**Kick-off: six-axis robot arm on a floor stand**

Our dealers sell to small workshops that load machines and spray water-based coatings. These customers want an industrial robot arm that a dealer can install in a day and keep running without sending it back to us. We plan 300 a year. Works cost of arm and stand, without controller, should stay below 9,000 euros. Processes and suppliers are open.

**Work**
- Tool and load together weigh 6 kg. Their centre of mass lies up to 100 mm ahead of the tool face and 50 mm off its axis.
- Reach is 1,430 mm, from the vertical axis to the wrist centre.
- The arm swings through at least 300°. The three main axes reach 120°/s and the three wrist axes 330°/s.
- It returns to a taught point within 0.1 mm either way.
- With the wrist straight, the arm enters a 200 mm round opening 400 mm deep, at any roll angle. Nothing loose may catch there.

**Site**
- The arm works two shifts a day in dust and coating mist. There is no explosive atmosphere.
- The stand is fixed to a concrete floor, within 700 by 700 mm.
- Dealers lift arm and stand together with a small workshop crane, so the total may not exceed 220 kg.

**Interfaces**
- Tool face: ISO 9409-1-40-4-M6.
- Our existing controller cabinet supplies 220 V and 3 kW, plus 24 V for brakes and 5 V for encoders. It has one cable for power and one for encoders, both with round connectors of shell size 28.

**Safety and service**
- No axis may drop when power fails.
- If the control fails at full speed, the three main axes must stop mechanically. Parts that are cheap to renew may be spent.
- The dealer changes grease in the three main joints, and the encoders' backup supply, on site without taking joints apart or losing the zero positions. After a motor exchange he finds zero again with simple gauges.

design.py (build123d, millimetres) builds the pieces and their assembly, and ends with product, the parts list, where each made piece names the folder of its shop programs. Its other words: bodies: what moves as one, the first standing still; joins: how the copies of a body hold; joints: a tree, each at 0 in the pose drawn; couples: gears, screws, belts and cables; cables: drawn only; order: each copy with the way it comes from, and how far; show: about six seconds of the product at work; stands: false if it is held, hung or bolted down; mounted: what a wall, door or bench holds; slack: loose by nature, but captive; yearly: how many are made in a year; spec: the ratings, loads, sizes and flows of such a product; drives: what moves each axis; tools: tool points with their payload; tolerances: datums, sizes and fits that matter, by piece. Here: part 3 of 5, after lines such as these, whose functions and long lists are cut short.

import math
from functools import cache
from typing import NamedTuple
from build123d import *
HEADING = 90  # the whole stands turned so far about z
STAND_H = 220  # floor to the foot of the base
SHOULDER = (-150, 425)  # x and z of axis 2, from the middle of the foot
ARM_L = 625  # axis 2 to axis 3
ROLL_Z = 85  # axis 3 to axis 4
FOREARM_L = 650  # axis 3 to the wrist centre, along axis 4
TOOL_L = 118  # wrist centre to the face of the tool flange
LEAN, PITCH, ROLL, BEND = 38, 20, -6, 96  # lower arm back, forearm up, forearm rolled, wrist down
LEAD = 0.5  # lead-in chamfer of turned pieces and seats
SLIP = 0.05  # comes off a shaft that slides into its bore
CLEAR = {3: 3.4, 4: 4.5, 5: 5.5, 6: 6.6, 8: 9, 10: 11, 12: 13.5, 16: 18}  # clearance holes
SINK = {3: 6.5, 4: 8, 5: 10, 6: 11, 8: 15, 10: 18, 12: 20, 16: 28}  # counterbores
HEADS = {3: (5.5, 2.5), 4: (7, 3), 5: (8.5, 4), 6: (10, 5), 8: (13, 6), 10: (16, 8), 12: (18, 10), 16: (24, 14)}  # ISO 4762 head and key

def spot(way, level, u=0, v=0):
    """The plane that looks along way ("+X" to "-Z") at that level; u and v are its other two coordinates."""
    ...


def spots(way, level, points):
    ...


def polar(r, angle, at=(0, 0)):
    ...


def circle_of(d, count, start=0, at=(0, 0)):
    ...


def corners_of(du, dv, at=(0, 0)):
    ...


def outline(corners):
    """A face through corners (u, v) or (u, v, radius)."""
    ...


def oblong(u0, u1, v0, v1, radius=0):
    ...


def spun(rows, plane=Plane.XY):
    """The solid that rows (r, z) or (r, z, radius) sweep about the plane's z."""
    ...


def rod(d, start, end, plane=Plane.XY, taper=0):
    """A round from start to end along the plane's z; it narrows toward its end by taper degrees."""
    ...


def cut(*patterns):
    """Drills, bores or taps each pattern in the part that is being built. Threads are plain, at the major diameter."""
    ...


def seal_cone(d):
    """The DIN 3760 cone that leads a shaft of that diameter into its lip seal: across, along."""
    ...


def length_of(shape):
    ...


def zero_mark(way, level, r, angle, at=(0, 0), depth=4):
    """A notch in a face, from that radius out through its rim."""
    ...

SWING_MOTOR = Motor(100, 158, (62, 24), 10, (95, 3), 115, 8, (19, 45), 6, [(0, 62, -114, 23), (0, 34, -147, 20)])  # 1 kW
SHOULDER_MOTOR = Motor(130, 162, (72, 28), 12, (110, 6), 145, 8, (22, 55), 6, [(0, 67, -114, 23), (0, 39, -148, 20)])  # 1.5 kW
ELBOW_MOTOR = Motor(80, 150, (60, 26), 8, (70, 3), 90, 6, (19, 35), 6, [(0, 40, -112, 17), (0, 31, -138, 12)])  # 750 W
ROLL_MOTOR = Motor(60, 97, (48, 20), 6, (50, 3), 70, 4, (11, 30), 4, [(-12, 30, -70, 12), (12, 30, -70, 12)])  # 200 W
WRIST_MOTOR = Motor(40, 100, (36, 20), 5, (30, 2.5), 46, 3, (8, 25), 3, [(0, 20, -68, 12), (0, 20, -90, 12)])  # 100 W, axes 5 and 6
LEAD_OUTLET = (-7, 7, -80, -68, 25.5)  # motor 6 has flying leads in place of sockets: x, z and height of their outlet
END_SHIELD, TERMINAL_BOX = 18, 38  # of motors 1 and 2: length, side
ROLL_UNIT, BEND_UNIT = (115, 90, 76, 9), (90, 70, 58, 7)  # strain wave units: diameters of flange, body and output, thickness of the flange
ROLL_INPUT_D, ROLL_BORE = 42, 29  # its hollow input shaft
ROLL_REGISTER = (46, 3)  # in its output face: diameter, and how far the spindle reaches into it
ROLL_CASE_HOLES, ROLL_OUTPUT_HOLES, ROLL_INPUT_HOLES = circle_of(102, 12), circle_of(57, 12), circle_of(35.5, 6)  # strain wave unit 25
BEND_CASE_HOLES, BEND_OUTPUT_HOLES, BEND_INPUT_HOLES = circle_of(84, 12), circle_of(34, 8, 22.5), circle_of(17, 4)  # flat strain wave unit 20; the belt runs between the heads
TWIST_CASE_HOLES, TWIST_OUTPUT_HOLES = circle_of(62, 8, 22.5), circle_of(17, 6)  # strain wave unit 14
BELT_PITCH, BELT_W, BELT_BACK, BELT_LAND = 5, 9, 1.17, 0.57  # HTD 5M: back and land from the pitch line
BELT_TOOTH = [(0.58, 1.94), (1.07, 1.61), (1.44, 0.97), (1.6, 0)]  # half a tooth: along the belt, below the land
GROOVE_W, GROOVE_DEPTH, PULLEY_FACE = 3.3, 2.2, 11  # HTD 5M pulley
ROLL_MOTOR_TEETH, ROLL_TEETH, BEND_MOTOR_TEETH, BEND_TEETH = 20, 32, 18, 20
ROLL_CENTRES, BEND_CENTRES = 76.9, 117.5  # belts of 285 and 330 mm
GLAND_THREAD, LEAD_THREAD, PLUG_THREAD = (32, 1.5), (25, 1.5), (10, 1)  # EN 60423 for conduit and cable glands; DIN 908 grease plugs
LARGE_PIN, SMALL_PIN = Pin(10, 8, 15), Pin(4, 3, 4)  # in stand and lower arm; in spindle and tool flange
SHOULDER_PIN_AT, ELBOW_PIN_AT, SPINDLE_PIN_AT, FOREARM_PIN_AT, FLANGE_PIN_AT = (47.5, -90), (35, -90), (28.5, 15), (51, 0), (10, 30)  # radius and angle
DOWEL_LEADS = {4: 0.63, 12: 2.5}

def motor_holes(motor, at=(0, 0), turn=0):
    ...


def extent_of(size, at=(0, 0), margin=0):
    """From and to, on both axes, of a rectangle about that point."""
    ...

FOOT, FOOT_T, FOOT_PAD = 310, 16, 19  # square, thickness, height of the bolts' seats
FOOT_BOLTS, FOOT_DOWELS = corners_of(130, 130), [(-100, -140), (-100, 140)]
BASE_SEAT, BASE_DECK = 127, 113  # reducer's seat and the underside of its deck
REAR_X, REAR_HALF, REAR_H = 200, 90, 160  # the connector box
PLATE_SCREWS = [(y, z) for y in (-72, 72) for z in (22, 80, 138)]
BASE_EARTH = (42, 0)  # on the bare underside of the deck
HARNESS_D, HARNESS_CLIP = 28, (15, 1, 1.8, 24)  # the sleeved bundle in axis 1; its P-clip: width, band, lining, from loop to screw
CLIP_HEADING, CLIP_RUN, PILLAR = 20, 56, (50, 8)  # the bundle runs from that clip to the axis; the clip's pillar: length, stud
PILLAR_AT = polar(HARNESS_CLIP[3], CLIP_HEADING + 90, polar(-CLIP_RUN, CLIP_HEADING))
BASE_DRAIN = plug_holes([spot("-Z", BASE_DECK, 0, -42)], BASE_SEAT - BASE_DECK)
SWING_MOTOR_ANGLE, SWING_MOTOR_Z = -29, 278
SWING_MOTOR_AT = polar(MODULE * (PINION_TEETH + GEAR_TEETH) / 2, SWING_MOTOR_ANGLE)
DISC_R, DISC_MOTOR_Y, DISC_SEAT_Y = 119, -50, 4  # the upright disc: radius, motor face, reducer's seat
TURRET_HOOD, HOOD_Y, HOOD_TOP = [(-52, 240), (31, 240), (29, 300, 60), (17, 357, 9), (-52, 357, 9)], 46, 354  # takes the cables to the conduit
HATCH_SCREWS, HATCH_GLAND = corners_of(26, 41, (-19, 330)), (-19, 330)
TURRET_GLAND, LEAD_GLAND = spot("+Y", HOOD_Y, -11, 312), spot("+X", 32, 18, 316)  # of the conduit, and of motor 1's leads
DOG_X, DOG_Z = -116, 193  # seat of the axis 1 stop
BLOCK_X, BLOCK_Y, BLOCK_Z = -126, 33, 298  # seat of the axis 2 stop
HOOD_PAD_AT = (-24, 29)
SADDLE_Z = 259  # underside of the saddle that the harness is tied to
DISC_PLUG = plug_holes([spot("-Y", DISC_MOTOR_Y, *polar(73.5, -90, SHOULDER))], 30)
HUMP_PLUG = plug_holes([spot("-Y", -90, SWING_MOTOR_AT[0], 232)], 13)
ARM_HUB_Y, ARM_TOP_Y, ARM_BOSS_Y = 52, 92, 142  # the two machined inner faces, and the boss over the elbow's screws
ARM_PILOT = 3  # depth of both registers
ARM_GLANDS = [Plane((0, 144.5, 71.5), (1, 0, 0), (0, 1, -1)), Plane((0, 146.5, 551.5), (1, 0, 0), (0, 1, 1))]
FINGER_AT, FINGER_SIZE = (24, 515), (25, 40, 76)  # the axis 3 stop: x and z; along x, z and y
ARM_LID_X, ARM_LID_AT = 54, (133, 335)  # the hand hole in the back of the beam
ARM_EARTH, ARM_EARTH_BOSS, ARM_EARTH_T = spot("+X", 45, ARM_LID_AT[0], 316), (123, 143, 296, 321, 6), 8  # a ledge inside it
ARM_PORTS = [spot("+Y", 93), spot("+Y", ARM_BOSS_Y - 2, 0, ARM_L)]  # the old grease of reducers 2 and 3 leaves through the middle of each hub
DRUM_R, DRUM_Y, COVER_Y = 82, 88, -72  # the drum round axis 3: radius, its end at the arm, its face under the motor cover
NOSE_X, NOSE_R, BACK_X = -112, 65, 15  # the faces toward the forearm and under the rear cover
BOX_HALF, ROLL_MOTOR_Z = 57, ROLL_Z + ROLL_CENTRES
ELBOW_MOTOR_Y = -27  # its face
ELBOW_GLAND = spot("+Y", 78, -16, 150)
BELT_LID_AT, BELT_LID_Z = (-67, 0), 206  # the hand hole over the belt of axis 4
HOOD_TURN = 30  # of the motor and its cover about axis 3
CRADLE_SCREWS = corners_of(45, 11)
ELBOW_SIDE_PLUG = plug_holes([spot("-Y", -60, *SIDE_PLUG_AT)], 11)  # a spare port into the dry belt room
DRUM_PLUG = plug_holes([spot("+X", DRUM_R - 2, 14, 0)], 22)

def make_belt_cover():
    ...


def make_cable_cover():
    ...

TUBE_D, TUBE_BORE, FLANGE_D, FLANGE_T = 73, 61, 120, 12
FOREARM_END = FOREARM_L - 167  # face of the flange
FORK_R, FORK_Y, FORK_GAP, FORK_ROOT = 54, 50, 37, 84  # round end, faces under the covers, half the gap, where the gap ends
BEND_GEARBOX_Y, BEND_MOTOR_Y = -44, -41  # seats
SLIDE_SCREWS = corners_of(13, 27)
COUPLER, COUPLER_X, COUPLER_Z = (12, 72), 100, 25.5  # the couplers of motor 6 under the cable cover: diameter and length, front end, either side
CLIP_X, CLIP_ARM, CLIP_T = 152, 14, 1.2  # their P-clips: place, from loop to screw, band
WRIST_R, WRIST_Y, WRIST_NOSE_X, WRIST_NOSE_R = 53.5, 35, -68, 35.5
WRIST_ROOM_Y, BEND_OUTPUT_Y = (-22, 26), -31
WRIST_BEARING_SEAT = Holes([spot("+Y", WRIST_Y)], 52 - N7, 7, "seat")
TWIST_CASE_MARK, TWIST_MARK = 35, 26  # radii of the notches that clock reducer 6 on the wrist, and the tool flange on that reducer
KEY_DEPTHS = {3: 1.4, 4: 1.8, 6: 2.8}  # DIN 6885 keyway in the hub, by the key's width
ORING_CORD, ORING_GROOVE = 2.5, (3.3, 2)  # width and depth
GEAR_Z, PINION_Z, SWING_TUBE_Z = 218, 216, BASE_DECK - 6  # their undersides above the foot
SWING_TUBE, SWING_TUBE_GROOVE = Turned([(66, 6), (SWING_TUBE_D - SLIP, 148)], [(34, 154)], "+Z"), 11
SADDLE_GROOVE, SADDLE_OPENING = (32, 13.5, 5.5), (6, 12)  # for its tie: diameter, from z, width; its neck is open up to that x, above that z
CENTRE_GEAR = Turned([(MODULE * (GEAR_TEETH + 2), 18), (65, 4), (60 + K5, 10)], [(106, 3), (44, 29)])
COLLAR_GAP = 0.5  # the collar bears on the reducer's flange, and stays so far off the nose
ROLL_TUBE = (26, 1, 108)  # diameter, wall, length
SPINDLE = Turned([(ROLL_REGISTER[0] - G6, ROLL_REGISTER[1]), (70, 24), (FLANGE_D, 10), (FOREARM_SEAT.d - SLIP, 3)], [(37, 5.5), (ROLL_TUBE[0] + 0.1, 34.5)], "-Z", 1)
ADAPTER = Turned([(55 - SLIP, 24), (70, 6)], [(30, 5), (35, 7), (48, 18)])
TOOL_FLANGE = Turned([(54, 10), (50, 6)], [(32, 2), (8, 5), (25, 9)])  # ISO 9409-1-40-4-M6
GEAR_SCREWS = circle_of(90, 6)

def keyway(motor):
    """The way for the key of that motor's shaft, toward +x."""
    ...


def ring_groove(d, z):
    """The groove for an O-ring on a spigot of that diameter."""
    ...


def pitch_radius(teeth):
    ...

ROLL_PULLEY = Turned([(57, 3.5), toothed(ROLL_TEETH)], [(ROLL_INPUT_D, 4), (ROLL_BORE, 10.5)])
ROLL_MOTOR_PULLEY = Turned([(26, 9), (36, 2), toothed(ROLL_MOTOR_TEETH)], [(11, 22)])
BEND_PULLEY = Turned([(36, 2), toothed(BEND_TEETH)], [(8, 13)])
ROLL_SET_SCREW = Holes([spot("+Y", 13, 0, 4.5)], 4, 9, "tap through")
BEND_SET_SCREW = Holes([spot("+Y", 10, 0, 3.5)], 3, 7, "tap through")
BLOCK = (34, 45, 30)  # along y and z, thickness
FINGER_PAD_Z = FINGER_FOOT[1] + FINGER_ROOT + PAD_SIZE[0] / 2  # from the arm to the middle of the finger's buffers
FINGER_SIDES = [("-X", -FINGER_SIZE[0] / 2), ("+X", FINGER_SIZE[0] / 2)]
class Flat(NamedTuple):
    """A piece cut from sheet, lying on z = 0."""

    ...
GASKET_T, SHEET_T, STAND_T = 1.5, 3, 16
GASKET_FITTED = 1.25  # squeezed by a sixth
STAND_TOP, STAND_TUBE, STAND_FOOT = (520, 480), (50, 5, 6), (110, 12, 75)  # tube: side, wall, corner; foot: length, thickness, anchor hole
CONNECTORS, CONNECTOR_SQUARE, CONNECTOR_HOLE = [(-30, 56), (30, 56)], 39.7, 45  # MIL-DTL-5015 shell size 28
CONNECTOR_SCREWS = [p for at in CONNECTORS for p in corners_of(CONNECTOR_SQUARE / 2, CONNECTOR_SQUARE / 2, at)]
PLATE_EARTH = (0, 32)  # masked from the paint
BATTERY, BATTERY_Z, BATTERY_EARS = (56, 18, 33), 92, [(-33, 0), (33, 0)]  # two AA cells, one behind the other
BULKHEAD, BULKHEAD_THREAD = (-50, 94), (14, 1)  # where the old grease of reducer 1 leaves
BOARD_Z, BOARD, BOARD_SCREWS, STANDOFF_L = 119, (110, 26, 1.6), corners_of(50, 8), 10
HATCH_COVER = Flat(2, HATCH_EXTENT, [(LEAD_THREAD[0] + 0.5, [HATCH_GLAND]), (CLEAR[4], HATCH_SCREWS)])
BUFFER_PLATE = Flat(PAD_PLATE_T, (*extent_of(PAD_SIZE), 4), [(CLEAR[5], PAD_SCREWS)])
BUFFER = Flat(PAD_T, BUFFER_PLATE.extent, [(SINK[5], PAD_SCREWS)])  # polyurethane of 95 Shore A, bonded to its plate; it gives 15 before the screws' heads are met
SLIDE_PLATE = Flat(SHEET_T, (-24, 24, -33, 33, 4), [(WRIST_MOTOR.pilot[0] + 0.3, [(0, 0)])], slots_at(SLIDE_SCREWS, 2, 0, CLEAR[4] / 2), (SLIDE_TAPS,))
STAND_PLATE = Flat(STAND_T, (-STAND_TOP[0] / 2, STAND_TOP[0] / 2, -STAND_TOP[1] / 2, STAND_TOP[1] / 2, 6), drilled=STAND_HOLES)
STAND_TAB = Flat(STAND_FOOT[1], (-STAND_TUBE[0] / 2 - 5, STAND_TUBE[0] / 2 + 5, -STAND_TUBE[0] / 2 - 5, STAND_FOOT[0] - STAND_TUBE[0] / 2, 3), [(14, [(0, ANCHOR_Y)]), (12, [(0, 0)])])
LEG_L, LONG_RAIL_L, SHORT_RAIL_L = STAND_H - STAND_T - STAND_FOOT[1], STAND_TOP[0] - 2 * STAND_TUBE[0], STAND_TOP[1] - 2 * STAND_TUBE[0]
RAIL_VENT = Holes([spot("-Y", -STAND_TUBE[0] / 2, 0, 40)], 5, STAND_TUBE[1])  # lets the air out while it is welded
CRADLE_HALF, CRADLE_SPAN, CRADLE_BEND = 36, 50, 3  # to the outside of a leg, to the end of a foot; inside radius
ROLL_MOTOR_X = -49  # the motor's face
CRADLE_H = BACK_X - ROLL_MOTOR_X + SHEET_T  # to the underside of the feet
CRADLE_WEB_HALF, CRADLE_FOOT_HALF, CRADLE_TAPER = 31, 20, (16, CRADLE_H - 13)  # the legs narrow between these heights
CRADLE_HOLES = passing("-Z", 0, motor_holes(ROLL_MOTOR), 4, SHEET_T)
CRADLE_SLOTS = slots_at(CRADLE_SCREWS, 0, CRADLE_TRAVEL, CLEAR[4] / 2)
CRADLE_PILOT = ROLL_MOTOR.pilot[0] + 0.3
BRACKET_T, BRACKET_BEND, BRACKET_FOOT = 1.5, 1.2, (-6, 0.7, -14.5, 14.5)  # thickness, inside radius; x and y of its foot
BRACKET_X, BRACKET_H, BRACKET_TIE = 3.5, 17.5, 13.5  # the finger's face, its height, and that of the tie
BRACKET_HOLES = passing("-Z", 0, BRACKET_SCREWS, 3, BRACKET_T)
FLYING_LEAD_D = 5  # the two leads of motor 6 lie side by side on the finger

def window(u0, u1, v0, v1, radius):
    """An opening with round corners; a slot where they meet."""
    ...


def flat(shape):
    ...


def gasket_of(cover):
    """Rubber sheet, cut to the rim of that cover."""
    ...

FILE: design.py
def make_belt_cover_gasket():
    return gasket_of(make_belt_cover())


def make_cable_cover_gasket():
    return gasket_of(make_cable_cover())


def make_buffer():
    return flat(BUFFER)


def make_buffer_plate():
    return flat(BUFFER_PLATE)


def make_slide_plate():
    return flat(SLIDE_PLATE)


def make_battery_board():
    length, width, thickness = BOARD
    return flat(Flat(thickness, (-length / 2, length / 2, -width / 2, width / 2, 2), [(3.2, BOARD_SCREWS)]))


def make_motor_cradle():
    out, t, r = CRADLE_HALF, SHEET_T, CRADLE_BEND
    half = [(out, 0, r + t), (out, CRADLE_H, r), (CRADLE_SPAN, CRADLE_H), (CRADLE_SPAN, CRADLE_H + t), (out - t, CRADLE_H + t, r + t), (out - t, t, r)]
    taper = [(CRADLE_WEB_HALF, -1), (CRADLE_WEB_HALF, CRADLE_TAPER[0]), (CRADLE_FOOT_HALF, CRADLE_TAPER[1]), (CRADLE_FOOT_HALF, CRADLE_H + t + 1)]
    with BuildPart() as cradle:
        extrude(Plane.XZ * outline(half + [(-x, *rest) for x, *rest in half[::-1]]), CRADLE_WEB_HALF, both=True)
        extrude(Plane.YZ * outline(taper + [(-y, z) for y, z in taper[::-1]]), CRADLE_SPAN + 1, both=True, mode=Mode.INTERSECT)
        Hole(CRADLE_PILOT / 2)
        for slot in CRADLE_SLOTS:
            extrude(Plane.XY.offset(CRADLE_H) * window(*slot), t, mode=Mode.SUBTRACT)
        cut(CRADLE_HOLES)
    return cradle.part


def bracket_plan(end):
    """The foot, and the strip that runs from it to that x."""
    x0, x1, _, half = BRACKET_FOOT
    side = [(x0, half, 3), (x1, half, 3), (x1, FLYING_LEAD_D), (end, FLYING_LEAD_D)]
    return outline(side + [(x, -y, *radius) for x, y, *radius in side[::-1]])


def make_lead_bracket():
    x0, x, t, r = BRACKET_FOOT[0], BRACKET_X, BRACKET_T, BRACKET_BEND
    with BuildPart() as bracket:
        extrude(Plane.XZ * outline([(x0, 0), (x, 0, r + t), (x, BRACKET_H), (x - t, BRACKET_H), (x - t, t, r), (x0, t)]), BRACKET_FOOT[3], both=True)
        extrude(bracket_plan(x), BRACKET_H, mode=Mode.INTERSECT)
        cut(BRACKET_HOLES)
    return bracket.part


def stand_tube(length, *holes):
    side, wall, corner = STAND_TUBE
    with BuildPart() as tube:
        with BuildSketch():
            RectangleRounded(side, side, corner)
            RectangleRounded(side - 2 * wall, side - 2 * wall, corner - wall, mode=Mode.SUBTRACT)
        extrude(amount=length)
        cut(*holes)
    return tube.part


def make_stand_top():
    return flat(STAND_PLATE)


def make_stand_foot():
    return flat(STAND_TAB)


def make_stand_leg():
    return stand_tube(LEG_L)


def make_long_rail():
    return stand_tube(LONG_RAIL_L, RAIL_VENT)


def make_short_rail():
    return stand_tube(SHORT_RAIL_L, RAIL_VENT)


# ---------------------------------------------------------------- bought parts
UP, DOWN = (Align.CENTER, Align.CENTER, Align.MIN), (Align.CENTER, Align.CENTER, Align.MAX)
GAP = 0.3  # between the fixed and the turning part of a unit
SHOULDER_INPUT, ELBOW_INPUT = (35, 24, 85), (30, 20, 95)  # input gears: hub, stem, end from the motor's face
TWIST_INPUT = (18, 30, 40)  # the wave generator of axis 6, likewise
ROLL_OUTPUT_Z, ROLL_INPUT_Z = 21, -33.5  # faces of the strain wave units, from their seats
BEND_OUTPUT_Z, BEND_INPUT_Z, TWIST_OUTPUT_Z = BEND_GEARBOX_Y - BEND_OUTPUT_Y, 10, 30
PLUG_RISE, PLUG_REACH, PLUG_LENGTH = 1.3, 1.7, 2.5  # a motor plug's sizes are multiples of its thread
CONNECTOR_BACK = 56  # from a connector's flange to the end of its cable clamp
LUG_T, LUG_L, RING_T = 1.6, 14, 1  # earth lug; copper sealing rings
GLAND_L, LEAD_GLAND_L = 30, 26
GLAND_BORE, GLAND_FLATS = 25, 39  # of the conduit fittings
HARNESS_CLIP_RISE = sum(HARNESS_CLIP[1:3]) + HARNESS_D / 2  # from the clip's seat to the middle of the bundle
FITTING_L, BULKHEAD_HEAD, BULKHEAD_L = 18, 10, 22  # the fittings of the drain hose
SLEEVE_TOP = GEAR_Z + 3 - BASE_SEAT  # of reducer 1's input sleeve, from its output face


def sockets(points, z, d, depth):
    """Plain holes from z, upward if depth is positive, in the unit that is being built."""
    with Locations(*[(x, y, z) for x, y in points]):
        Cylinder(d / 2, abs(depth), align=UP if depth > 0 else DOWN, mode=Mode.SUBTRACT)


def end_screw(motor):
    """The DIN 332 thread in the end of a motor's shaft."""
    return 6 if motor.shaft[0] > 16 else 3


def rotor_rows(motor, gap=0):
    core, journal, back = motor.frame / 4 + gap, motor.shaft[0] / 2 + 2 + gap, motor.cap[1] - motor.length
    return [(0, back - gap), (journal, back - gap), (journal, back * 0.7 - gap), (core, back * 0.7 - gap), (core, gap - 12), (journal, gap - 12), (journal, motor.pilot[1] + 1)]


def octagon(side):
    with BuildSketch() as section:
        chamfer(Rectangle(side, side).vertices(), 0.18 * side)
    return section.sketch


def motor_case(motor, ribs=0, brim=0):
    """The large motors have ribs, a terminal box, and an end shield that stands out by its brim."""
    side, (cap_d, cap_l), screws = motor.frame, motor.cap, motor_holes(motor)
    back = cap_l - motor.length
    with BuildPart() as case:
        extrude(Plane.XY.offset(back) * octagon(side), -back - motor.flange)
        if ribs:
            with BuildSketch(Plane.XY.offset(-motor.flange - 12)):
                with PolarLocations(side / 2, 4):
                    with GridLocations(1, side / 9, 1, ribs):
                        Rectangle(4, side / 22)
            extrude(amount=back + motor.flange + 50, mode=Mode.SUBTRACT)
            with BuildSketch(Plane.XY.offset(back + END_SHIELD)):  # the seam
                Circle(side)
                add(octagon(side - 2), mode=Mode.SUBTRACT)
            extrude(amount=1, mode=Mode.SUBTRACT)
            extrude(Plane.XY.offset(back) * octagon(side + 2 * brim), END_SHIELD)
            add([place.location * cap_screw(5, 5) for place in spots("-Z", back, circle_of(0.88 * side, 4, 25))])
            x, y, z, _ = motor.sockets[0]
            extrude(Plane.XZ * oblong(*extent_of((TERMINAL_BOX, TERMINAL_BOX), (x, z)), 6), -y)
        with BuildSketch(Plane.XY.offset(-motor.flange)):
            with PolarLocations(motor.circle / 2 + 10, 4, 45):
                SlotCenterToCenter(20, SINK[motor.screw])
        extrude(amount=back + motor.flange, mode=Mode.SUBTRACT)
        with BuildSketch():
            Rectangle(side, side)
            Circle(motor.circle / 2 + motor.screw + 1, mode=Mode.INTERSECT)
        extrude(amount=-motor.flange)
        sockets(screws, 0, CLEAR[motor.screw], -motor.flange)
        add(spun([(0, back), (cap_d * 0.54, back), (cap_d * 0.54, back - 3), (cap_d / 2, back - 3), (cap_d / 2, -motor.length, 3), (0, -motor.length)]))
        add(rod(motor.pilot[0], 0, motor.pilot[1]))
        for x, y, z, d in motor.sockets:
            add([rod(d + 1, 0, y, spot("+Y", 0, x, z)), rod(d, y, y + d / 2, spot("+Y", 0, x, z))])
        if not motor.sockets:
            extrude(Plane.XZ * oblong(*LEAD_OUTLET[:4], 2), -LEAD_OUTLET[4])
        add(spun(rotor_rows(motor, GAP) + [(0, motor.pilot[1] + 1)]), mode=Mode.SUBTRACT)
    return case.part


def motor_shaft(motor):
    """The rotor with its shaft; the key lies on +x."""
    (d, length), shoulder = motor.shaft, motor.pilot[1] + 1
    with BuildPart() as rotor:
        add(spun(rotor_rows(motor) + [(d / 2, shoulder), (d / 2, length - LEAD), (d / 2 - LEAD, length), (0, length)]))
        with BuildSketch(spot("+X", d / 4, 0, (shoulder + length) / 2)):
            SlotOverall(length - shoulder - 5, motor.key, rotation=90)
        extrude(amount=d / 4 + KEY_DEPTHS[motor.key] - 0.3)
        sockets([(0, 0)], length, end_screw(motor), -2.5 * end_screw(motor))
    return rotor.part


def cycloid_rows(unit, gap=0):
    """The output carrier, with the band that its two angular contact bearings hold."""
    (d, length), (_, start, end) = unit.output, unit.flange
    r = (d - SLIP) / 2 + gap
    return [(0, 0), (r - LEAD, 0), (r, LEAD), (r, start - gap), (r + 7, start - gap), (r + 7, end + gap), (r, end + gap), (r, length + gap), (0, length + gap)]


def cycloid_case(unit, bore):
    with BuildPart() as case:
        add([rod(unit.body[0] - SLIP, *unit.body[1:]), rod(unit.flange[0] - SLIP, *unit.flange[1:])])
        chamfer(case.edges().group_by(Axis.Z)[-1], 1)
        add([spun(cycloid_rows(unit, GAP)), ring_groove(unit.body[0], unit.flange[2] + 5), rod(bore, 0, unit.body[2])], mode=Mode.SUBTRACT)
        sockets(unit.case_holes, unit.flange[1], CLEAR[unit.case_screw], unit.flange[2] - unit.flange[1])
    return case.part


def cycloid_output(unit, bore, pin_at=None):
    with BuildPart() as carrier:
        add(spun(cycloid_rows(unit)))
        Hole(bore / 2)
        add(washer(unit.face_ring, unit.face_ring + 2 * ORING_GROOVE[0], ORING_GROOVE[1]), mode=Mode.SUBTRACT)
        sockets(unit.output_holes, 0, unit.output_screw, 18)
        if pin_at:
            sockets([polar(*pin_at)], 0, LARGE_PIN.head, LARGE_PIN.half + 0.5)
    return carrier.part


def make_swing_input_sleeve():
    with BuildPart() as sleeve:
        add([rod(56, 30, SLEEVE_TOP), rod(CENTRE_GEAR.inside[0][0], SLEEVE_TOP - 10, SLEEVE_TOP)])
        Hole(22)
        sockets(GEAR_SCREWS, SLEEVE_TOP, 6, -10)
    return sleeve.part


def input_hub(motor, hub, stem, end):
    """A reducer's input, in the frame of the motor whose shaft it sits on. A cone leads it into its lip seal; its teeth or cam are not drawn."""
    (d, length), start, r = motor.shaft, motor.pilot[1] + 1, hub / 2
    rear, front = (seal_cone(hub), (1, 1))[:: 1 if stem > hub else -1]
    with BuildPart() as gear:
        add(spun([(0, start), (r - rear[0], start), (r, start + rear[1]), (r, length + 5 - front[1]), (r - front[0], length + 5), (0, length + 5)]))
        add(rod(stem, length, end))
        add([rod(d, start, length + 0.5), rod(CLEAR[end_screw(motor)], length, end)], mode=Mode.SUBTRACT)
        extrude(keyway(motor), length, mode=Mode.SUBTRACT)
    return gear.part


def make_roll_reducer_case():
    """Hollow unit 25. Its flange seats on z = 0, the output looks up."""
    flange, body, output, thickness = ROLL_UNIT
    with BuildPart() as case:
        add(rod(body, -27.5, 20))
        chamfer(case.edges().filter_by(GeomType.CIRCLE), 0.8)
        add(rod(flange - SLIP, 0, thickness))
        sockets(ROLL_CASE_HOLES, 0, CLEAR[4], thickness)
        add([rod(output + 0.9, 2, 20), rod(35.9, -27.5, 2)], mode=Mode.SUBTRACT)
    return case.part


def make_roll_reducer_output():
    with BuildPart() as disc:
        add(rod(ROLL_UNIT[2], 2.3, ROLL_OUTPUT_Z))
        chamfer(disc.edges().filter_by(GeomType.CIRCLE), LEAD)
        sockets(ROLL_OUTPUT_HOLES, ROLL_OUTPUT_Z, 4, -6)
        sockets([(0, 0)], ROLL_OUTPUT_Z, ROLL_REGISTER[0], -ROLL_REGISTER[1] - 0.5)
        sockets([polar(*SPINDLE_PIN_AT)], ROLL_OUTPUT_Z, SMALL_PIN.head, -SMALL_PIN.half - 0.5)
        Hole(17.95)
    return disc.part


def make_roll_reducer_input():
    with BuildPart() as shaft:
        add([rod(35, ROLL_INPUT_Z, ROLL_OUTPUT_Z + 1), rod(ROLL_INPUT_D, ROLL_INPUT_Z, -27.9)])
        sockets(ROLL_INPUT_HOLES, ROLL_INPUT_Z, 3, 4.5)
        Hole(ROLL_BORE / 2)
    return shaft.part


def make_bend_reducer_case():
    """Flat unit 20. Its flange seats on z = 0, the output looks down."""
    flange, body, output, thickness = BEND_UNIT
    with BuildPart() as case:
        add([rod(flange, 0, thickness), rod(body, -6.5, 0)])
        chamfer(case.edges().group_by(Axis.Z)[0], LEAD)
        sockets(BEND_CASE_HOLES, 0, CLEAR[3], thickness)
        add([rod(output + 2 * GAP, -6.5, 4), rod(26 + 2 * GAP, 4, thickness)], mode=Mode.SUBTRACT)
    return case.part


def make_bend_reducer_output():
    with BuildPart() as disc:
        add(rod(BEND_UNIT[2], BEND_OUTPUT_Z, 4 - GAP))
        chamfer(disc.edges().group_by(Axis.Z)[0], LEAD)
        sockets(BEND_OUTPUT_HOLES, BEND_OUTPUT_Z, 3, 7)
        add(rod(50 + 2 * GAP, -4, 4), mode=Mode.SUBTRACT)
    return disc.part


def make_bend_wave_generator():
    with BuildPart() as cam:
        add([rod(50, GAP - 4, 4 - GAP), rod(26, 0, BEND_INPUT_Z), rod(8, 0, BEND_INPUT_Z + 3)])
        sockets(BEND_INPUT_HOLES, BEND_INPUT_Z, 3, -6)
    return cam.part

def make_twist_reducer_case():
    """Unit 14, with a seal at its output. Its flange seats on z = 0, the output looks up. Its zero marks are ground in when the arm is calibrated."""
    with BuildPart() as case:
        add([rod(70, 0, 7), rod(54, 7, TWIST_OUTPUT_Z - 3), rod(48, -3, 0)])
        sockets(TWIST_CASE_HOLES, 0, CLEAR[3], 7)
        cut(zero_mark("+Z", 7, TWIST_CASE_MARK, 0, depth=7), zero_mark("+Z", TWIST_OUTPUT_Z - 3, TWIST_MARK, 0))
        add([rod(44 + 2 * GAP, 1, TWIST_OUTPUT_Z - 5), rod(32 + 2 * GAP, -3, TWIST_OUTPUT_Z)], mode=Mode.SUBTRACT)
    return case.part


def make_twist_reducer_output():
    with BuildPart() as cup:
        add([rod(44, 1 + GAP, TWIST_OUTPUT_Z - 5 - GAP), rod(32, 10, TWIST_OUTPUT_Z)])
        sockets(TWIST_OUTPUT_HOLES, TWIST_OUTPUT_Z, 3, -6)
        sockets([polar(*FLANGE_PIN_AT)], TWIST_OUTPUT_Z, SMALL_PIN.head, -SMALL_PIN.half - 0.5)
        add(rod(TWIST_INPUT[1] + 2 * GAP, 0, 16), mode=Mode.SUBTRACT)
    return cup.part


def bearing_ring(bore, outside, width, outer):
    """One ring of a sealed ball bearing; the outer one carries the seals, which hide the balls."""
    step = bore / 2 + 0.32 * (outside - bore) / 2
    if outer:
        land = outside / 2 - 0.32 * (outside - bore) / 2
        return spun([(outside / 2, 0, 0.3), (outside / 2, width, 0.3), (land, width), (land, width - 0.4), (step + 0.1, width - 0.4), (step + 0.1, 0.4), (land, 0.4), (land, 0)])
    return spun([(bore / 2, 0, 0.3), (step, 0), (step, width), (bore / 2, width, 0.3)])


def shaft_seal(d, outside, width):
    """DIN 3760 type A, as fitted: its jacket and lip are drawn at the sizes of bore and shaft. Its air side lies on z = 0."""
    r, room = d / 2, (outside - d) / 2
    ring = [(0.93, 0), (1, 0.1), (1, 0.9), (0.93, 1), (0.76, 1), (0.72, 0.95), (0.72, 0.28)]
    lip = [(0.3, 0.28), (0.25, 0.42), (0.42, 0.62), (0.36, 0.88), (0.3, 0.95), (0.23, 0.95), (0, 0.72), (0.2, 0.28), (0.22, 0)]
    return spun([(r + a * room, b * width) for a, b in ring] + [(r + a * width, b * width) for a, b in lip])


def face_ring(bore, cord=ORING_CORD):
    with BuildPart() as ring:
        Torus((bore + cord) / 2, cord / 2)
    return ring.part


def o_ring(spigot):
    return face_ring(spigot - 2 * ORING_GROOVE[1])


def belt_lean(first, second, centres):
    return math.asin((pitch_radius(first) - pitch_radius(second)) / centres)


def belt_phases(first, second, centres):
    """The angles at which a groove of each pulley meets a tooth of the belt."""
    lean = belt_lean(first, second, centres)
    top = 90 - math.degrees(lean)
    return top + 180 / first, top + (centres * math.cos(lean) / BELT_PITCH - 0.5) % 1 * 360 / second


def belt(first, second, centres):
    """An HTD 5M belt round a pulley at the origin and one at x = centres, centred on z = 0."""
    r1, r2, lean = pitch_radius(first), pitch_radius(second), belt_lean(first, second, centres)
    run, wrap, top = centres * math.cos(lean), r2 * (math.pi - 2 * lean), 90 - math.degrees(lean)

    def point(s, out):
        if s < run:
            return polar(s, top - 90, polar(r1 + out, top))
        if s < run + wrap:
            return polar(r2 + out, top - math.degrees((s - run) / r2), (centres, 0))
        if s < 2 * run + wrap:
            return polar(s - run - wrap, 270 - top, polar(r2 + out, -top, (centres, 0)))
        return polar(r1 + out, -top - math.degrees((s - 2 * run - wrap) / r1))

    tooth = [(-u, depth) for u, depth in BELT_TOOTH[::-1]] + BELT_TOOTH
    count = round((2 * run + wrap + r1 * (math.pi + 2 * lean)) / BELT_PITCH)
    with BuildPart() as loop:
        with BuildSketch():
            with BuildLine():
                near = CenterArc((0, 0), r1 + BELT_BACK, top, 360 - 2 * top)
                far = CenterArc((centres, 0), r2 + BELT_BACK, -top, 2 * top)
                Line(near @ 1, far @ 0)
                Line(far @ 1, near @ 0)
            make_face()
            Polygon(*[point((k + 0.5) * BELT_PITCH + u, -BELT_LAND - depth) for k in range(count) for u, depth in tooth][::-1], align=None, mode=Mode.SUBTRACT)
        extrude(amount=BELT_W / 2, both=True)
    return loop.part


def hexagon_socket(z, across, depth):
    with BuildSketch(Plane.XY.offset(z)) as socket:
        RegularPolygon(across / 2, 6, major_radius=False)
    return extrude(socket.sketch, -depth, mode=Mode.PRIVATE)


@cache
def cap_screw(size, length):
    """ISO 4762."""
    (head, key), r, tip = HEADS[size], size / 2, min(0.12 * size, 0.6)
    with BuildPart() as screw:
        add(spun([(0, -length), (r - tip, -length), (r, tip - length), (r, 0), (head / 2, 0), (head / 2, 0.9 * size), (head / 2 - 0.09 * size, size), (0, size)]))
        add(hexagon_socket(size, key, 0.55 * size), mode=Mode.SUBTRACT)
    return screw.part


def set_screw(size, length):
    """ISO 4026."""
    r, tip = size / 2, 0.12 * size
    with BuildPart() as screw:
        add(spun([(0, -length), (r - tip, -length), (r, tip - length), (r, 0), (0, 0)]))
        add(hexagon_socket(0, size / 2, 0.58 * size), mode=Mode.SUBTRACT)
    return screw.part


def make_lock_nut():
    """ISO 10511, M4."""
    with BuildPart() as nut:
        add([hexagon_socket(3.2, 7, 3.2), spun([(0, 3.2), (3.3, 3.2), (3.3, 5, 0.5), (0, 5)])])
        Hole(2)
    return nut.part


def washer(bore, outside, thickness):
    return spun([(bore / 2, 0), (outside / 2, 0), (outside / 2, thickness), (bore / 2, thickness)])


def round_pin(size):
    """A locating pin, led in at both ends. Its shoulder stands on z = 0."""
    r, head, half, lead = size.shank / 2, size.head / 2 - 0.01, size.half, size.head / 10
    return spun([(0, -half), (r - lead / 2, -half), (r, lead - half), (r, 0), (head, 0), (head, half - 3 * lead), (head - lead, half), (0, half)])


def diamond_pin(size):
    """A locating pin whose head is relieved, so that it only clocks what a round pin or a pilot centres. Its lands lie along x."""
    along, across = 0.7 * size.head, 0.4 * size.head
    with BuildPart() as pin:
        add(round_pin(size))
        with BuildSketch():
            Circle(size.head)
            Polygon((along, 0), (0, across), (-along, 0), (0, -across), mode=Mode.SUBTRACT)
        extrude(amount=size.half, mode=Mode.SUBTRACT)
    return pin.part


def dowel_pin(d, length):
    """ISO 8734; the end that goes in first lies on z = 0."""
    lead = DOWEL_LEADS[d]
    with BuildPart() as pin:
        with Locations((0, 0, lead)):
            Cylinder(d / 2, length - lead, align=UP)
        fillet(pin.edges().sort_by(Axis.Z)[-1], 0.08 * d)
        Cone(d / 2 - lead * math.tan(math.radians(15)), d / 2, lead, align=UP)
    return pin.part


def cable_bush(hole, flange, bore, length):
    """Lines a hole for cables. Its flange stands on z = 0, and both its mouths are round."""
    return spun([(bore / 2, -length, 1), (hole / 2, -length), (hole / 2, 0), (flange / 2, 0), (flange / 2, 2), (bore / 2, 2, 2)])


def make_lead_coupler():
    """A push-pull plug in its free socket, with a collet nut at either end."""
    r, length = COUPLER[0] / 2, COUPLER[1]
    half = [(0, 0), (r - 1.5, 0), (r - 1.5, 8), (r, 9), (r, length / 2 - LEAD)]
    return spun(half + [(r - LEAD, length / 2)] + [(radius, length - z) for radius, z in half[::-1]])


def p_clip(d, width, thickness, arm, screw):
    """A band that lies on z = 0, its loop about y and its legs toward +x."""
    r, bend, end, upper = (d + thickness) / 2, 1 + thickness / 2, arm + width / 2, 1.5 * thickness + 0.2
    axis = r + thickness / 2
    fall = math.degrees(math.asin((axis - upper - bend) / (r + bend)))
    knee = polar(r + bend, fall)[0]
    with BuildPart() as band:
        with BuildLine(Plane.XZ) as path:
            Line((end, thickness / 2), (0, thickness / 2))
            CenterArc((0, axis), r, -90, -270 - fall)
            CenterArc((knee, upper + bend), bend, 180 - fall, 90 + fall)
            Line((knee, upper), (end, upper))
        with BuildSketch(spot("-X", end, 0, thickness / 2)):
            Rectangle(width, thickness)
        sweep(path=path.line)
        sockets([(arm, 0)], 0, CLEAR[screw], 4)
    return band.part


def make_lead_clip():
    return p_clip(COUPLER[0], 10, CLIP_T, CLIP_ARM, 4)


def make_harness_clip():
    width, band, lining, arm = HARNESS_CLIP
    return p_clip(HARNESS_D + 2 * lining, width, band, arm, 6)


def make_harness_clip_lining():
    width, band, lining, _ = HARNESS_CLIP
    with BuildPart() as rubber:
        revolve(Plane.YZ * oblong(-width / 2 - 1.2, width / 2 + 1.2, band, band + lining), Axis((0, 0, HARNESS_CLIP_RISE), (0, 1, 0)), 304)
    return rubber.part


def make_clip_pillar():
    """A hexagon pillar; its stud lies below z = 0."""
    length, stud = PILLAR
    with BuildPart() as pillar:
        add([hexagon_socket(length, 10, length), rod(6, -stud, 0)])
        sockets([(0, 0)], length, 6, -12)
    return pillar.part


def cable_tie(bound, width, thickness, head):
    """A tie drawn tight round that section, its tail cut off. It is centred on z = 0, and its head lies toward -x."""
    with BuildPart() as tie:
        with BuildSketch():
            add(bound)
            offset(amount=thickness)
            add(bound, mode=Mode.SUBTRACT)
        extrude(amount=width / 2, both=True)
        with Locations((bound.bounding_box().min.X - thickness / 2, 0)):
            Box(*head, align=(Align.MAX, Align.CENTER, Align.CENTER))
    return tie.part


def make_harness_tie():
    back, front = SADDLE_GROOVE[0] / 2, HARNESS_D / 2
    edge = math.degrees(math.acos(SADDLE_OPENING[0] / back))
    touch = edge + math.degrees(math.acos(front / back))
    with BuildSketch() as bound:
        with BuildLine():
            saddle, sleeve = CenterArc((0, 0), back, -edge, 2 * edge), CenterArc((0, 0), front, touch, 360 - 2 * touch)
            Line(saddle @ 1, sleeve @ 0)
            Line(sleeve @ 1, saddle @ 0)
        make_face()
    return cable_tie(bound.sketch, 4.8, 1.3, (5, 8, 7.9))


def make_lead_tie():
    d, back, front = FLYING_LEAD_D, BRACKET_X - BRACKET_T, BRACKET_X + FLYING_LEAD_D
    return cable_tie(outline([(back, -d), (front, -d, d / 2), (front, d, d / 2), (back, d)]), 2.5, 1, (3.1, 5, 4.7))


def make_floor_anchor():
    """An M12 wedge anchor with washer and nut. Only what stands above the floor is drawn."""
    foot = STAND_FOOT[1]
    with BuildPart() as anchor:
        add([rod(12, 0, foot + 19), rod(24, foot, foot + 2.5), hexagon_socket(foot + 13, 18, 10.5)])
        chamfer(anchor.edges().sort_by(Axis.Z)[-1], 1)
    return anchor.part


def make_drain_fitting():
    """A push-in fitting for the drain hose; its thread lies below z = 0."""
    with BuildPart() as fitting:
        add([rod(PLUG_THREAD[0], -7, 0), hexagon_socket(8, 14, 8), rod(13, 8, FITTING_L)])
        Hole(3)
    return fitting.part


def make_drain_bulkhead():
    """Its head stands on z = 0 and takes a screw plug; the hose is pushed into its other end."""
    with BuildPart() as fitting:
        add([rod(BULKHEAD_THREAD[0], -BULKHEAD_L, 0), hexagon_socket(BULKHEAD_HEAD, 17, BULKHEAD_HEAD)])
        sockets([(0, 0)], BULKHEAD_HEAD, PLUG_THREAD[0], -9)
        Hole(3)
    return fitting.part


def make_earth_lug():
    """A crimp ring terminal for M4; its wire leaves along +x."""
    with BuildPart() as lug:
        with BuildSketch():
            Circle(4)
            add(oblong(0, 7.5, -1.8, 1.8))
            Circle(2.15, mode=Mode.SUBTRACT)
        extrude(amount=LUG_T)
        add(washer(2.6, 4.2, 7).moved(spot("+X", LUG_L - 7, 0, 2.1).location))
    return lug.part


def make_grease_plug():
    """DIN 908."""
    with BuildPart() as plug:
        add(spun([(0, -8), (4.3, -8), (5, -7.3), (5, -1.5), (4.2, -1.5), (4.2, 0), (7, 0), (7, 2.5), (6.5, 3), (0, 3)]))
        add(hexagon_socket(3, 5, 5), mode=Mode.SUBTRACT)
    return plug.part


def gland(thread, bore, across, length):
    """A conduit fitting or cable gland: thread below z = 0, hexagon, domed nut."""
    with BuildPart() as fitting:
        with BuildSketch():
            RegularPolygon(across / 2, 6, major_radius=False)
            Circle(across * 0.55, mode=Mode.INTERSECT)
        extrude(amount=6)
        add(spun([(0, -8), (thread / 2, -8), (thread / 2, 6), (across * 0.54, 6), (across * 0.54, length, 3), (0, length)]))
        Hole(bore / 2)
    return fitting.part


def swivel_spigot(gap=0):
    """The spigot, with its retaining bead, on which the sleeve of a swivel fitting turns."""
    return [rod(31 + gap, 6, 16 + gap), rod(34 + gap, 10 - gap, 13 + gap)]


def make_swivel_gland():
    with BuildPart() as fitting:
        add(gland(GLAND_THREAD[0], GLAND_BORE, GLAND_FLATS, GLAND_L))
        split(bisect_by=Plane.XY.offset(6), keep=Keep.BOTTOM)
        add(swivel_spigot())
        Hole(GLAND_BORE / 2)
    return fitting.part


def make_swivel_sleeve():
    """Grips the conduit, and turns with it."""
    with BuildPart() as sleeve:
        add(gland(GLAND_THREAD[0], GLAND_BORE, GLAND_FLATS, GLAND_L))
        split(bisect_by=Plane.XY.offset(6 + GAP))
        add(swivel_spigot(GAP), mode=Mode.SUBTRACT)
    return sleeve.part


def thin_nut(thread, across, height):
    with BuildPart() as nut:
        add(hexagon_socket(height, across, height))
        Hole(thread / 2)
    return nut.part


def motor_plug(thread, elbow):
    """A keyed round plug with its coupling nut. It sits on z = 0; an elbow leads out toward +x."""
    with BuildPart() as plug:
        with BuildLine(Plane.XZ) as path:
            if elbow:
                FilletPolyline((0, 0), (0, PLUG_RISE * thread), (PLUG_REACH * thread, PLUG_RISE * thread), radius=0.55 * thread)
            else:
                Line((0, 0), (0, PLUG_LENGTH * thread))
        with BuildSketch():
            Circle(0.47 * thread)
        sweep(path=path.line)
        Cylinder(0.62 * thread, 0.7 * thread, align=UP)
        Cylinder(thread / 2, 0.55 * thread, align=UP, mode=Mode.SUBTRACT)
    return plug.part


def make_connector():
    """A square-flange receptacle with end bell and cable clamp; the flange seats on z = 0."""
    with BuildPart() as receptacle:
        extrude(oblong(-25.4, 25.4, -25.4, 25.4, 5), 3)
        add([rod(44, 3, 22), rod(41.3, -18, 0), rod(42, -40, -18), rod(42.9, -CONNECTOR_BACK, -40)])
        add(rod(39, 8, 22), mode=Mode.SUBTRACT)
        with Locations((0, 19, 8)):
            Box(2.5, 3, 13, align=UP)  # the key
        sockets(corners_of(CONNECTOR_SQUARE / 2, CONNECTOR_SQUARE / 2), 0, CLEAR[3], 3)
    return receptacle.part


def make_battery():
    with BuildPart() as pack:
        extrude(oblong(*extent_of(BATTERY[:2]), 3), BATTERY[2])
        extrude(oblong(-37, 37, -6, 6, 3), 3)
        sockets(BATTERY_EARS, 0, CLEAR[3], 3)
    return pack.part


def make_standoff():
    with BuildPart() as standoff:
        with BuildSketch():
            RegularPolygon(2.75, 6, major_radius=False)
            Circle(1.5, mode=Mode.SUBTRACT)
        extrude(amount=STANDOFF_L)
    return standoff.part


# ---------------------------------------------------------------- where the pieces stand
FLOOR = Rot(0, 0, HEADING)
BASE_AT = FLOOR * Pos(0, 0, STAND_H)  # the turret's frame too, as axis 1 stands at zero
ARM_AT = BASE_AT * Pos(SHOULDER[0], 0, SHOULDER[1]) * Rot(0, LEAN, 0)
ELBOW_AT = ARM_AT * Pos(0, 0, ARM_L) * Rot(0, PITCH - LEAN, 0)
FORK_AT = ELBOW_AT * Pos(-FOREARM_L, 0, ROLL_Z) * Rot(ROLL, 0, 0)
WRIST_AT = FORK_AT * Rot(0, -BEND, 0)
FLIP = Rot(180, 0, 0)


def on(frame, way, level, u=0, v=0, turn=0):
    """A place in a link's frame whose z looks along way."""
    return frame * spot(way, level, u, v).location * Rot(0, 0, turn)


def up(place, z):
    return place * Pos(0, 0, z)


def over(place, points, z):
    """Places of screws whose heads bear at z and look up."""
    return [place * Pos(x, y, z) for x, y in points]


def under(place, points, z):
    return [p * FLIP for p in over(place, points, z)]


def ring_of(unit):
    """The level of the O-ring on a cycloidal reducer's spigot."""
    return unit.flange[2] + 5 + ORING_GROOVE[0] / 2


def clocked(place, r, angle):
    """The place of a diamond pin beside a pilot: its lands lie along the circle."""
    return place * Rot(0, 0, angle + 90) * Pos(0, -r)


def pinned(place, pin):
    """A dowel that stands half out of its hole at that place."""
    return up(place, -pin[1] / 2) * dowel_pin(*pin)


def plugs_of(place, motor, turn=0):
    return [on(place, "+Y", y, x, z, turn) for x, y, z, _ in motor.sockets]


LEG_X, LEG_Y = ((side - STAND_TUBE[0]) / 2 for side in STAND_TOP)
LEGS, RAIL_Z = corners_of(LEG_X, LEG_Y), STAND_H - STAND_T - STAND_TUBE[0] / 2
GASKET_AT = on(BASE_AT, "+X", REAR_X)
DOWELS = over(BASE_AT, FOOT_DOWELS, 0)
FEET = [FLOOR * Pos(x, y) * Rot(0, 0, 0 if y > 0 else 180) for x, y in LEGS]
PLATE_AT = up(GASKET_AT, GASKET_FITTED)
EARTH_LUGS = [on(BASE_AT, "-Z", BASE_DECK, *BASE_EARTH), on(PLATE_AT, "-Z", 0, *PLATE_EARTH, -90), ARM_AT * ARM_EARTH.location * Rot(0, 0, 90)]
LOCK_WASHER_T, LOCK_WASHERS = 0.9, [up(lug, LUG_T) for lug in EARTH_LUGS[::2]]  # DIN 127
DRAIN_AT, BULKHEAD_AT = BASE_AT * BASE_DRAIN.places[0].location, PLATE_AT * Pos(*BULKHEAD, SHEET_T)
BATTERY_AT, BOARD_AT = PLATE_AT * Pos(0, BATTERY_Z) * FLIP, PLATE_AT * Pos(0, BOARD_Z, -STANDOFF_L) * FLIP
HATCH_GASKET_AT = on(BASE_AT, "-Y", DISC_MOTOR_Y)
HATCH_AT = up(HATCH_GASKET_AT, GASKET_FITTED)
DOG_AT, BLOCK_AT = on(BASE_AT, "-X", DOG_X, 0, DOG_Z), on(BASE_AT, "-X", BLOCK_X, BLOCK_Y, BLOCK_Z)
FINGER_PLACE = on(ARM_AT, "-Y", ARM_TOP_Y, *FINGER_AT)
BUFFERS = [on(BLOCK_AT, "+Z", BLOCK[2], turn=90), on(BASE_AT, "+Z", HOOD_TOP, *HOOD_PAD_AT), *[on(FINGER_PLACE, *side, 0, FINGER_PAD_Z, 90) for side in FINGER_SIDES]]
LID_SEATS = [on(ARM_AT, "+X", ARM_LID_X, *ARM_LID_AT), on(ELBOW_AT, "+Z", BELT_LID_Z, *BELT_LID_AT)]
LIDS = [up(seat, GASKET_FITTED) for seat in LID_SEATS]
FIXED_GLANDS, SWIVELS = [BASE_AT * TURRET_GLAND.location, ELBOW_AT * ELBOW_GLAND.location], [ARM_AT * place.location for place in ARM_GLANDS]
GLANDS = [FIXED_GLANDS[0], *SWIVELS, FIXED_GLANDS[1]]
LEAD_GLANDS = [BASE_AT * LEAD_GLAND.location, on(HATCH_AT, "+Z", HATCH_COVER.thickness, *HATCH_GLAND)]  # grip the leads of motors 1 and 2
# Grease goes in on the motor's side of reducers 1 to 3, and leaves on the side of the output.
PORTS = [BASE_AT * HUMP_PLUG.places[0].location, BASE_AT * DISC_PLUG.places[0].location, ELBOW_AT * DRUM_PLUG.places[0].location]
PORTS += [up(BULKHEAD_AT, BULKHEAD_HEAD), *[ARM_AT * port.location for port in ARM_PORTS]]
GREASE_PLUGS, BLANKING_PLUG = [up(port, RING_T) for port in PORTS], ELBOW_AT * ELBOW_SIDE_PLUG.places[0].location
MID_GROOVE = ORING_GROOVE[1] / 2
# Axis 1
UNIT_1, TUBE_AT = up(BASE_AT, BASE_SEAT), up(BASE_AT, SWING_TUBE_Z)
TUBE_MOUTHS, SADDLE_AT = [TUBE_AT * FLIP, up(TUBE_AT, length_of(SWING_TUBE))], up(BASE_AT, SADDLE_Z)
HARNESS_TIE_Z = SADDLE_Z + SADDLE_GROOVE[1] + SADDLE_GROOVE[2] / 2
PILLAR_PLACE = on(BASE_AT, "-Z", BASE_DECK, *PILLAR_AT, -90 - CLIP_HEADING)
HARNESS_CLIP_AT, CLIP_WASHER_AT = PILLAR_PLACE * Pos(-HARNESS_CLIP[3], 0, PILLAR[0]), up(PILLAR_PLACE, PILLAR[0] + 2 * HARNESS_CLIP[1] + 0.2)
CLIP_WASHER = (6.4, 12, 1.6)  # ISO 7089 M6
GEAR_AT = on(BASE_AT, "+Z", GEAR_Z, turn=SWING_MOTOR_ANGLE)
MOTOR_1, SHAFT_1 = (on(BASE_AT, "-Z", SWING_MOTOR_Z, *SWING_MOTOR_AT, turn) for turn in (-90, -SWING_MOTOR_ANGLE))
PINION_AT = on(BASE_AT, "+Z", PINION_Z, *SWING_MOTOR_AT, SWING_MOTOR_ANGLE)
PINION_WASHER_AT = up(SHAFT_1, SWING_MOTOR.shaft[1] + 0.5)
GEAR_BEARING_AT = up(GEAR_AT, length_of(CENTRE_GEAR) - 10)
# Axis 2
UNIT_2, OUTPUT_2 = on(BASE_AT, "-Y", ARM_HUB_Y + ARM_PILOT, *SHOULDER), on(ARM_AT, "-Y", ARM_HUB_Y + ARM_PILOT)
MOTOR_2, RING_AT = on(BASE_AT, "+Y", DISC_MOTOR_Y, *SHOULDER), on(BASE_AT, "+Y", DISC_SEAT_Y, *SHOULDER)
# Axis 3
UNIT_3, OUTPUT_3 = on(ELBOW_AT, "-Y", ARM_TOP_Y + ARM_PILOT), on(ARM_AT, "-Y", ARM_TOP_Y + ARM_PILOT, 0, ARM_L)
MOTOR_3 = on(ELBOW_AT, "+Y", ELBOW_MOTOR_Y, turn=180 - HOOD_TURN)
MOTOR_COVER_SEAT, BACK_COVER_SEAT = on(ELBOW_AT, "-Y", COVER_Y), on(ELBOW_AT, "+X", BACK_X)
MOTOR_COVER_AT, BACK_COVER_AT = up(MOTOR_COVER_SEAT, GASKET_FITTED), up(BACK_COVER_SEAT, GASKET_FITTED)
# Axis 4
ROLL_TURNS = [-90 - phase for phase in belt_phases(ROLL_TEETH, ROLL_MOTOR_TEETH, ROLL_CENTRES)]
UNIT_4, INPUT_4 = (on(ELBOW_AT, "-X", NOSE_X, 0, ROLL_Z, turn) for turn in (0, ROLL_TURNS[0]))
OUTPUT_4 = on(FORK_AT, "-X", FOREARM_L + NOSE_X)
SPINDLE_AT, FOREARM_FLANGE_AT = up(OUTPUT_4, ROLL_OUTPUT_Z - ROLL_REGISTER[1]), on(FORK_AT, "-X", FOREARM_END - FLANGE_T)
COLLAR_AT, ROLL_TUBE_AT = up(UNIT_4, COLLAR_GAP), up(SPINDLE_AT, length_of(SPINDLE) - ROLL_TUBE[2])
MOTOR_4, SHAFT_4 = (on(ELBOW_AT, "-X", ROLL_MOTOR_X, 0, ROLL_MOTOR_Z, turn) for turn in (0, ROLL_TURNS[1]))
CRADLE_AT = up(MOTOR_4, SHEET_T) * FLIP
ROLL_PULLEY_AT, ROLL_MOTOR_PULLEY_AT = up(INPUT_4, ROLL_INPUT_Z + ROLL_PULLEY.inside[0][1]) * FLIP, up(SHAFT_4, ROLL_MOTOR.shaft[1] - length_of(ROLL_MOTOR_PULLEY))
ROLL_BELT_AT = on(ELBOW_AT, "+X", ROLL_MOTOR_X - ROLL_MOTOR.shaft[1] + PULLEY_FACE / 2, 0, ROLL_Z, 90)
# Axis 5
BEND_TURNS = belt_phases(BEND_TEETH, BEND_MOTOR_TEETH, BEND_CENTRES)
UNIT_5, INPUT_5 = (on(FORK_AT, "-Y", BEND_GEARBOX_Y, turn=turn) for turn in (0, BEND_TURNS[0]))
OUTPUT_5 = on(WRIST_AT, "-Y", BEND_GEARBOX_Y)
SLIDE_AT, MOTOR_5, SHAFT_5 = (on(FORK_AT, "-Y", BEND_MOTOR_Y, BEND_CENTRES, 0, turn) for turn in (0, -90, BEND_TURNS[1]))
BEND_PULLEY_AT, BEND_MOTOR_PULLEY_AT = up(INPUT_5, BEND_INPUT_Z + length_of(BEND_PULLEY)) * FLIP, up(SHAFT_5, 4)
BEND_BELT_AT = up(UNIT_5, BEND_INPUT_Z + PULLEY_FACE / 2)
TRUNNION_AT = on(FORK_AT, "+Y", WRIST_Y - WRIST_BEARING_SEAT.depth)
COUPLERS = [on(FORK_AT, "+X", COUPLER_X, FORK_Y + CLIP_T + COUPLER[0] / 2, side * COUPLER_Z) for side in (-1, 1)]
CLIPS = [on(FORK_AT, "+Y", FORK_Y, CLIP_X, side * COUPLER_Z, -90 * side) for side in (-1, 1)]
BELT_COVER_SEAT, CABLE_COVER_SEAT = on(FORK_AT, "-Y", -FORK_Y), on(FORK_AT, "+Y", FORK_Y)
BELT_COVER_AT, CABLE_COVER_AT = up(BELT_COVER_SEAT, GASKET_FITTED), up(CABLE_COVER_SEAT, GASKET_FITTED)
BRACKET_AT = on(WRIST_AT, "+Y", WRIST_ROOM_Y[1])
# Axis 6
MOTOR_6 = on(WRIST_AT, "-X", WRIST_NOSE_X + ADAPTER.outside[0][1], turn=-90)
UNIT_6, FLANGE_AT = up(MOTOR_6, length_of(ADAPTER)), on(WRIST_AT, "-X", length_of(TOOL_FLANGE) - TOOL_L, turn=-90)
SET_SCREWS = [up(ROLL_MOTOR_PULLEY_AT * ROLL_SET_SCREW.places[0].location, -1.5), up(BEND_MOTOR_PULLEY_AT * BEND_SET_SCREW.places[0].location, -1)]
LOCK_NUTS = [up(EARTH_LUGS[1], LUG_T), *over(MOTOR_4, motor_holes(ROLL_MOTOR), SHEET_T)]
INPUT_ENDS, TWIST_INPUT_END = [up(MOTOR_2, SHOULDER_INPUT[2]), up(MOTOR_3, ELBOW_INPUT[2])], up(MOTOR_6, TWIST_INPUT[2])
WASHER_T = 0.8  # ISO 7089 M4, over slots
WASHERS = over(CRADLE_AT, CRADLE_SCREWS, CRADLE_H + SHEET_T) + over(SLIDE_AT, SLIDE_SCREWS, SHEET_T)


class Plugs(NamedTuple):
    """Motor plugs of one kind."""

    thread: int
    elbow: bool
    rating: str
    grams: float
    axes: list  # of the motors that have one
    socket: int  # 0 for power, 1 for the encoder


MOTOR_SOCKETS = {
    1: ("turret", plugs_of(MOTOR_1, SWING_MOTOR)), 2: ("turret", plugs_of(MOTOR_2, SHOULDER_MOTOR)), 3: ("elbow", plugs_of(MOTOR_3, ELBOW_MOTOR, -90)),
    4: ("elbow", plugs_of(MOTOR_4, ROLL_MOTOR, -90)), 5: ("forearm", plugs_of(MOTOR_5, WRIST_MOTOR)),
}
PLUGS = {
    "Large elbow plug": Plugs(23, True, "6 poles, 630 V 28 A", 110, [1, 2], 0),
    "Medium elbow plug": Plugs(17, True, "7 poles, 630 V 14 A", 50, [3], 0),
    "Small elbow plug": Plugs(12, True, "M-coded, 6 poles, 630 V 8 A", 18, [4], 0),
    "Straight plug": Plugs(12, False, "M-coded, 6 poles, 630 V 8 A", 16, [5], 0),
    "Large encoder plug": Plugs(20, True, "7 poles, 250 V 5 A", 70, [1, 2], 1),
    "Small encoder plug": Plugs(12, True, "A-coded, 8 poles, 30 V 2 A", 18, [4], 1),
    "Straight encoder plug": Plugs(12, False, "A-coded, 8 poles, 30 V 2 A", 16, [3, 5], 1),
}


def plug_places(name):
    return [MOTOR_SOCKETS[axis][1][PLUGS[name].socket] for axis in PLUGS[name].axes]


def plugs(name):
    shape = motor_plug(PLUGS[name].thread, PLUGS[name].elbow)
    return [place * shape for place in plug_places(name)]


class Screws(NamedTuple):
    """A set of ISO 4762 cap screws, class 12.9. All but those of covers, board and earth lugs are set with medium thread lock, which also seals through holes.

    The lower arm's screws bear on hardened washers, and are drawn to their full load on dry faces: 55 kN on M12, 38 kN on M10.
    """

    body: str
    size: int
    length: int
    places: list


def case_screws(body, place, unit, length):
    return Screws(body, unit.case_screw, length, under(place, unit.case_holes, unit.flange[1]))


def output_screws(body, place, unit, grip, length):
    return Screws(body, unit.output_screw, length, under(place, unit.output_holes, -grip))


def motor_screws(body, place, motor, length):
    return Screws(body, motor.screw, length, under(place, motor_holes(motor), -motor.flange))


SCREWS = {
    "Foot screw": Screws("base", 16, 35, over(BASE_AT, FOOT_BOLTS, FOOT_PAD)),
    "Plate screw": Screws("base", 5, 12, over(PLATE_AT, PLATE_SCREWS, SHEET_T)),
    "Connector screw": Screws("base", 3, 6, over(PLATE_AT, CONNECTOR_SCREWS, SHEET_T + 3)),
    "Battery screw": Screws("base", 3, 6, over(BATTERY_AT, BATTERY_EARS, 3)),
    "Base earth screw": Screws("base", 4, 8, [up(LOCK_WASHERS[0], LOCK_WASHER_T)]),
    "Plate earth screw": Screws("base", 4, 12, over(PLATE_AT, [PLATE_EARTH], SHEET_T)),
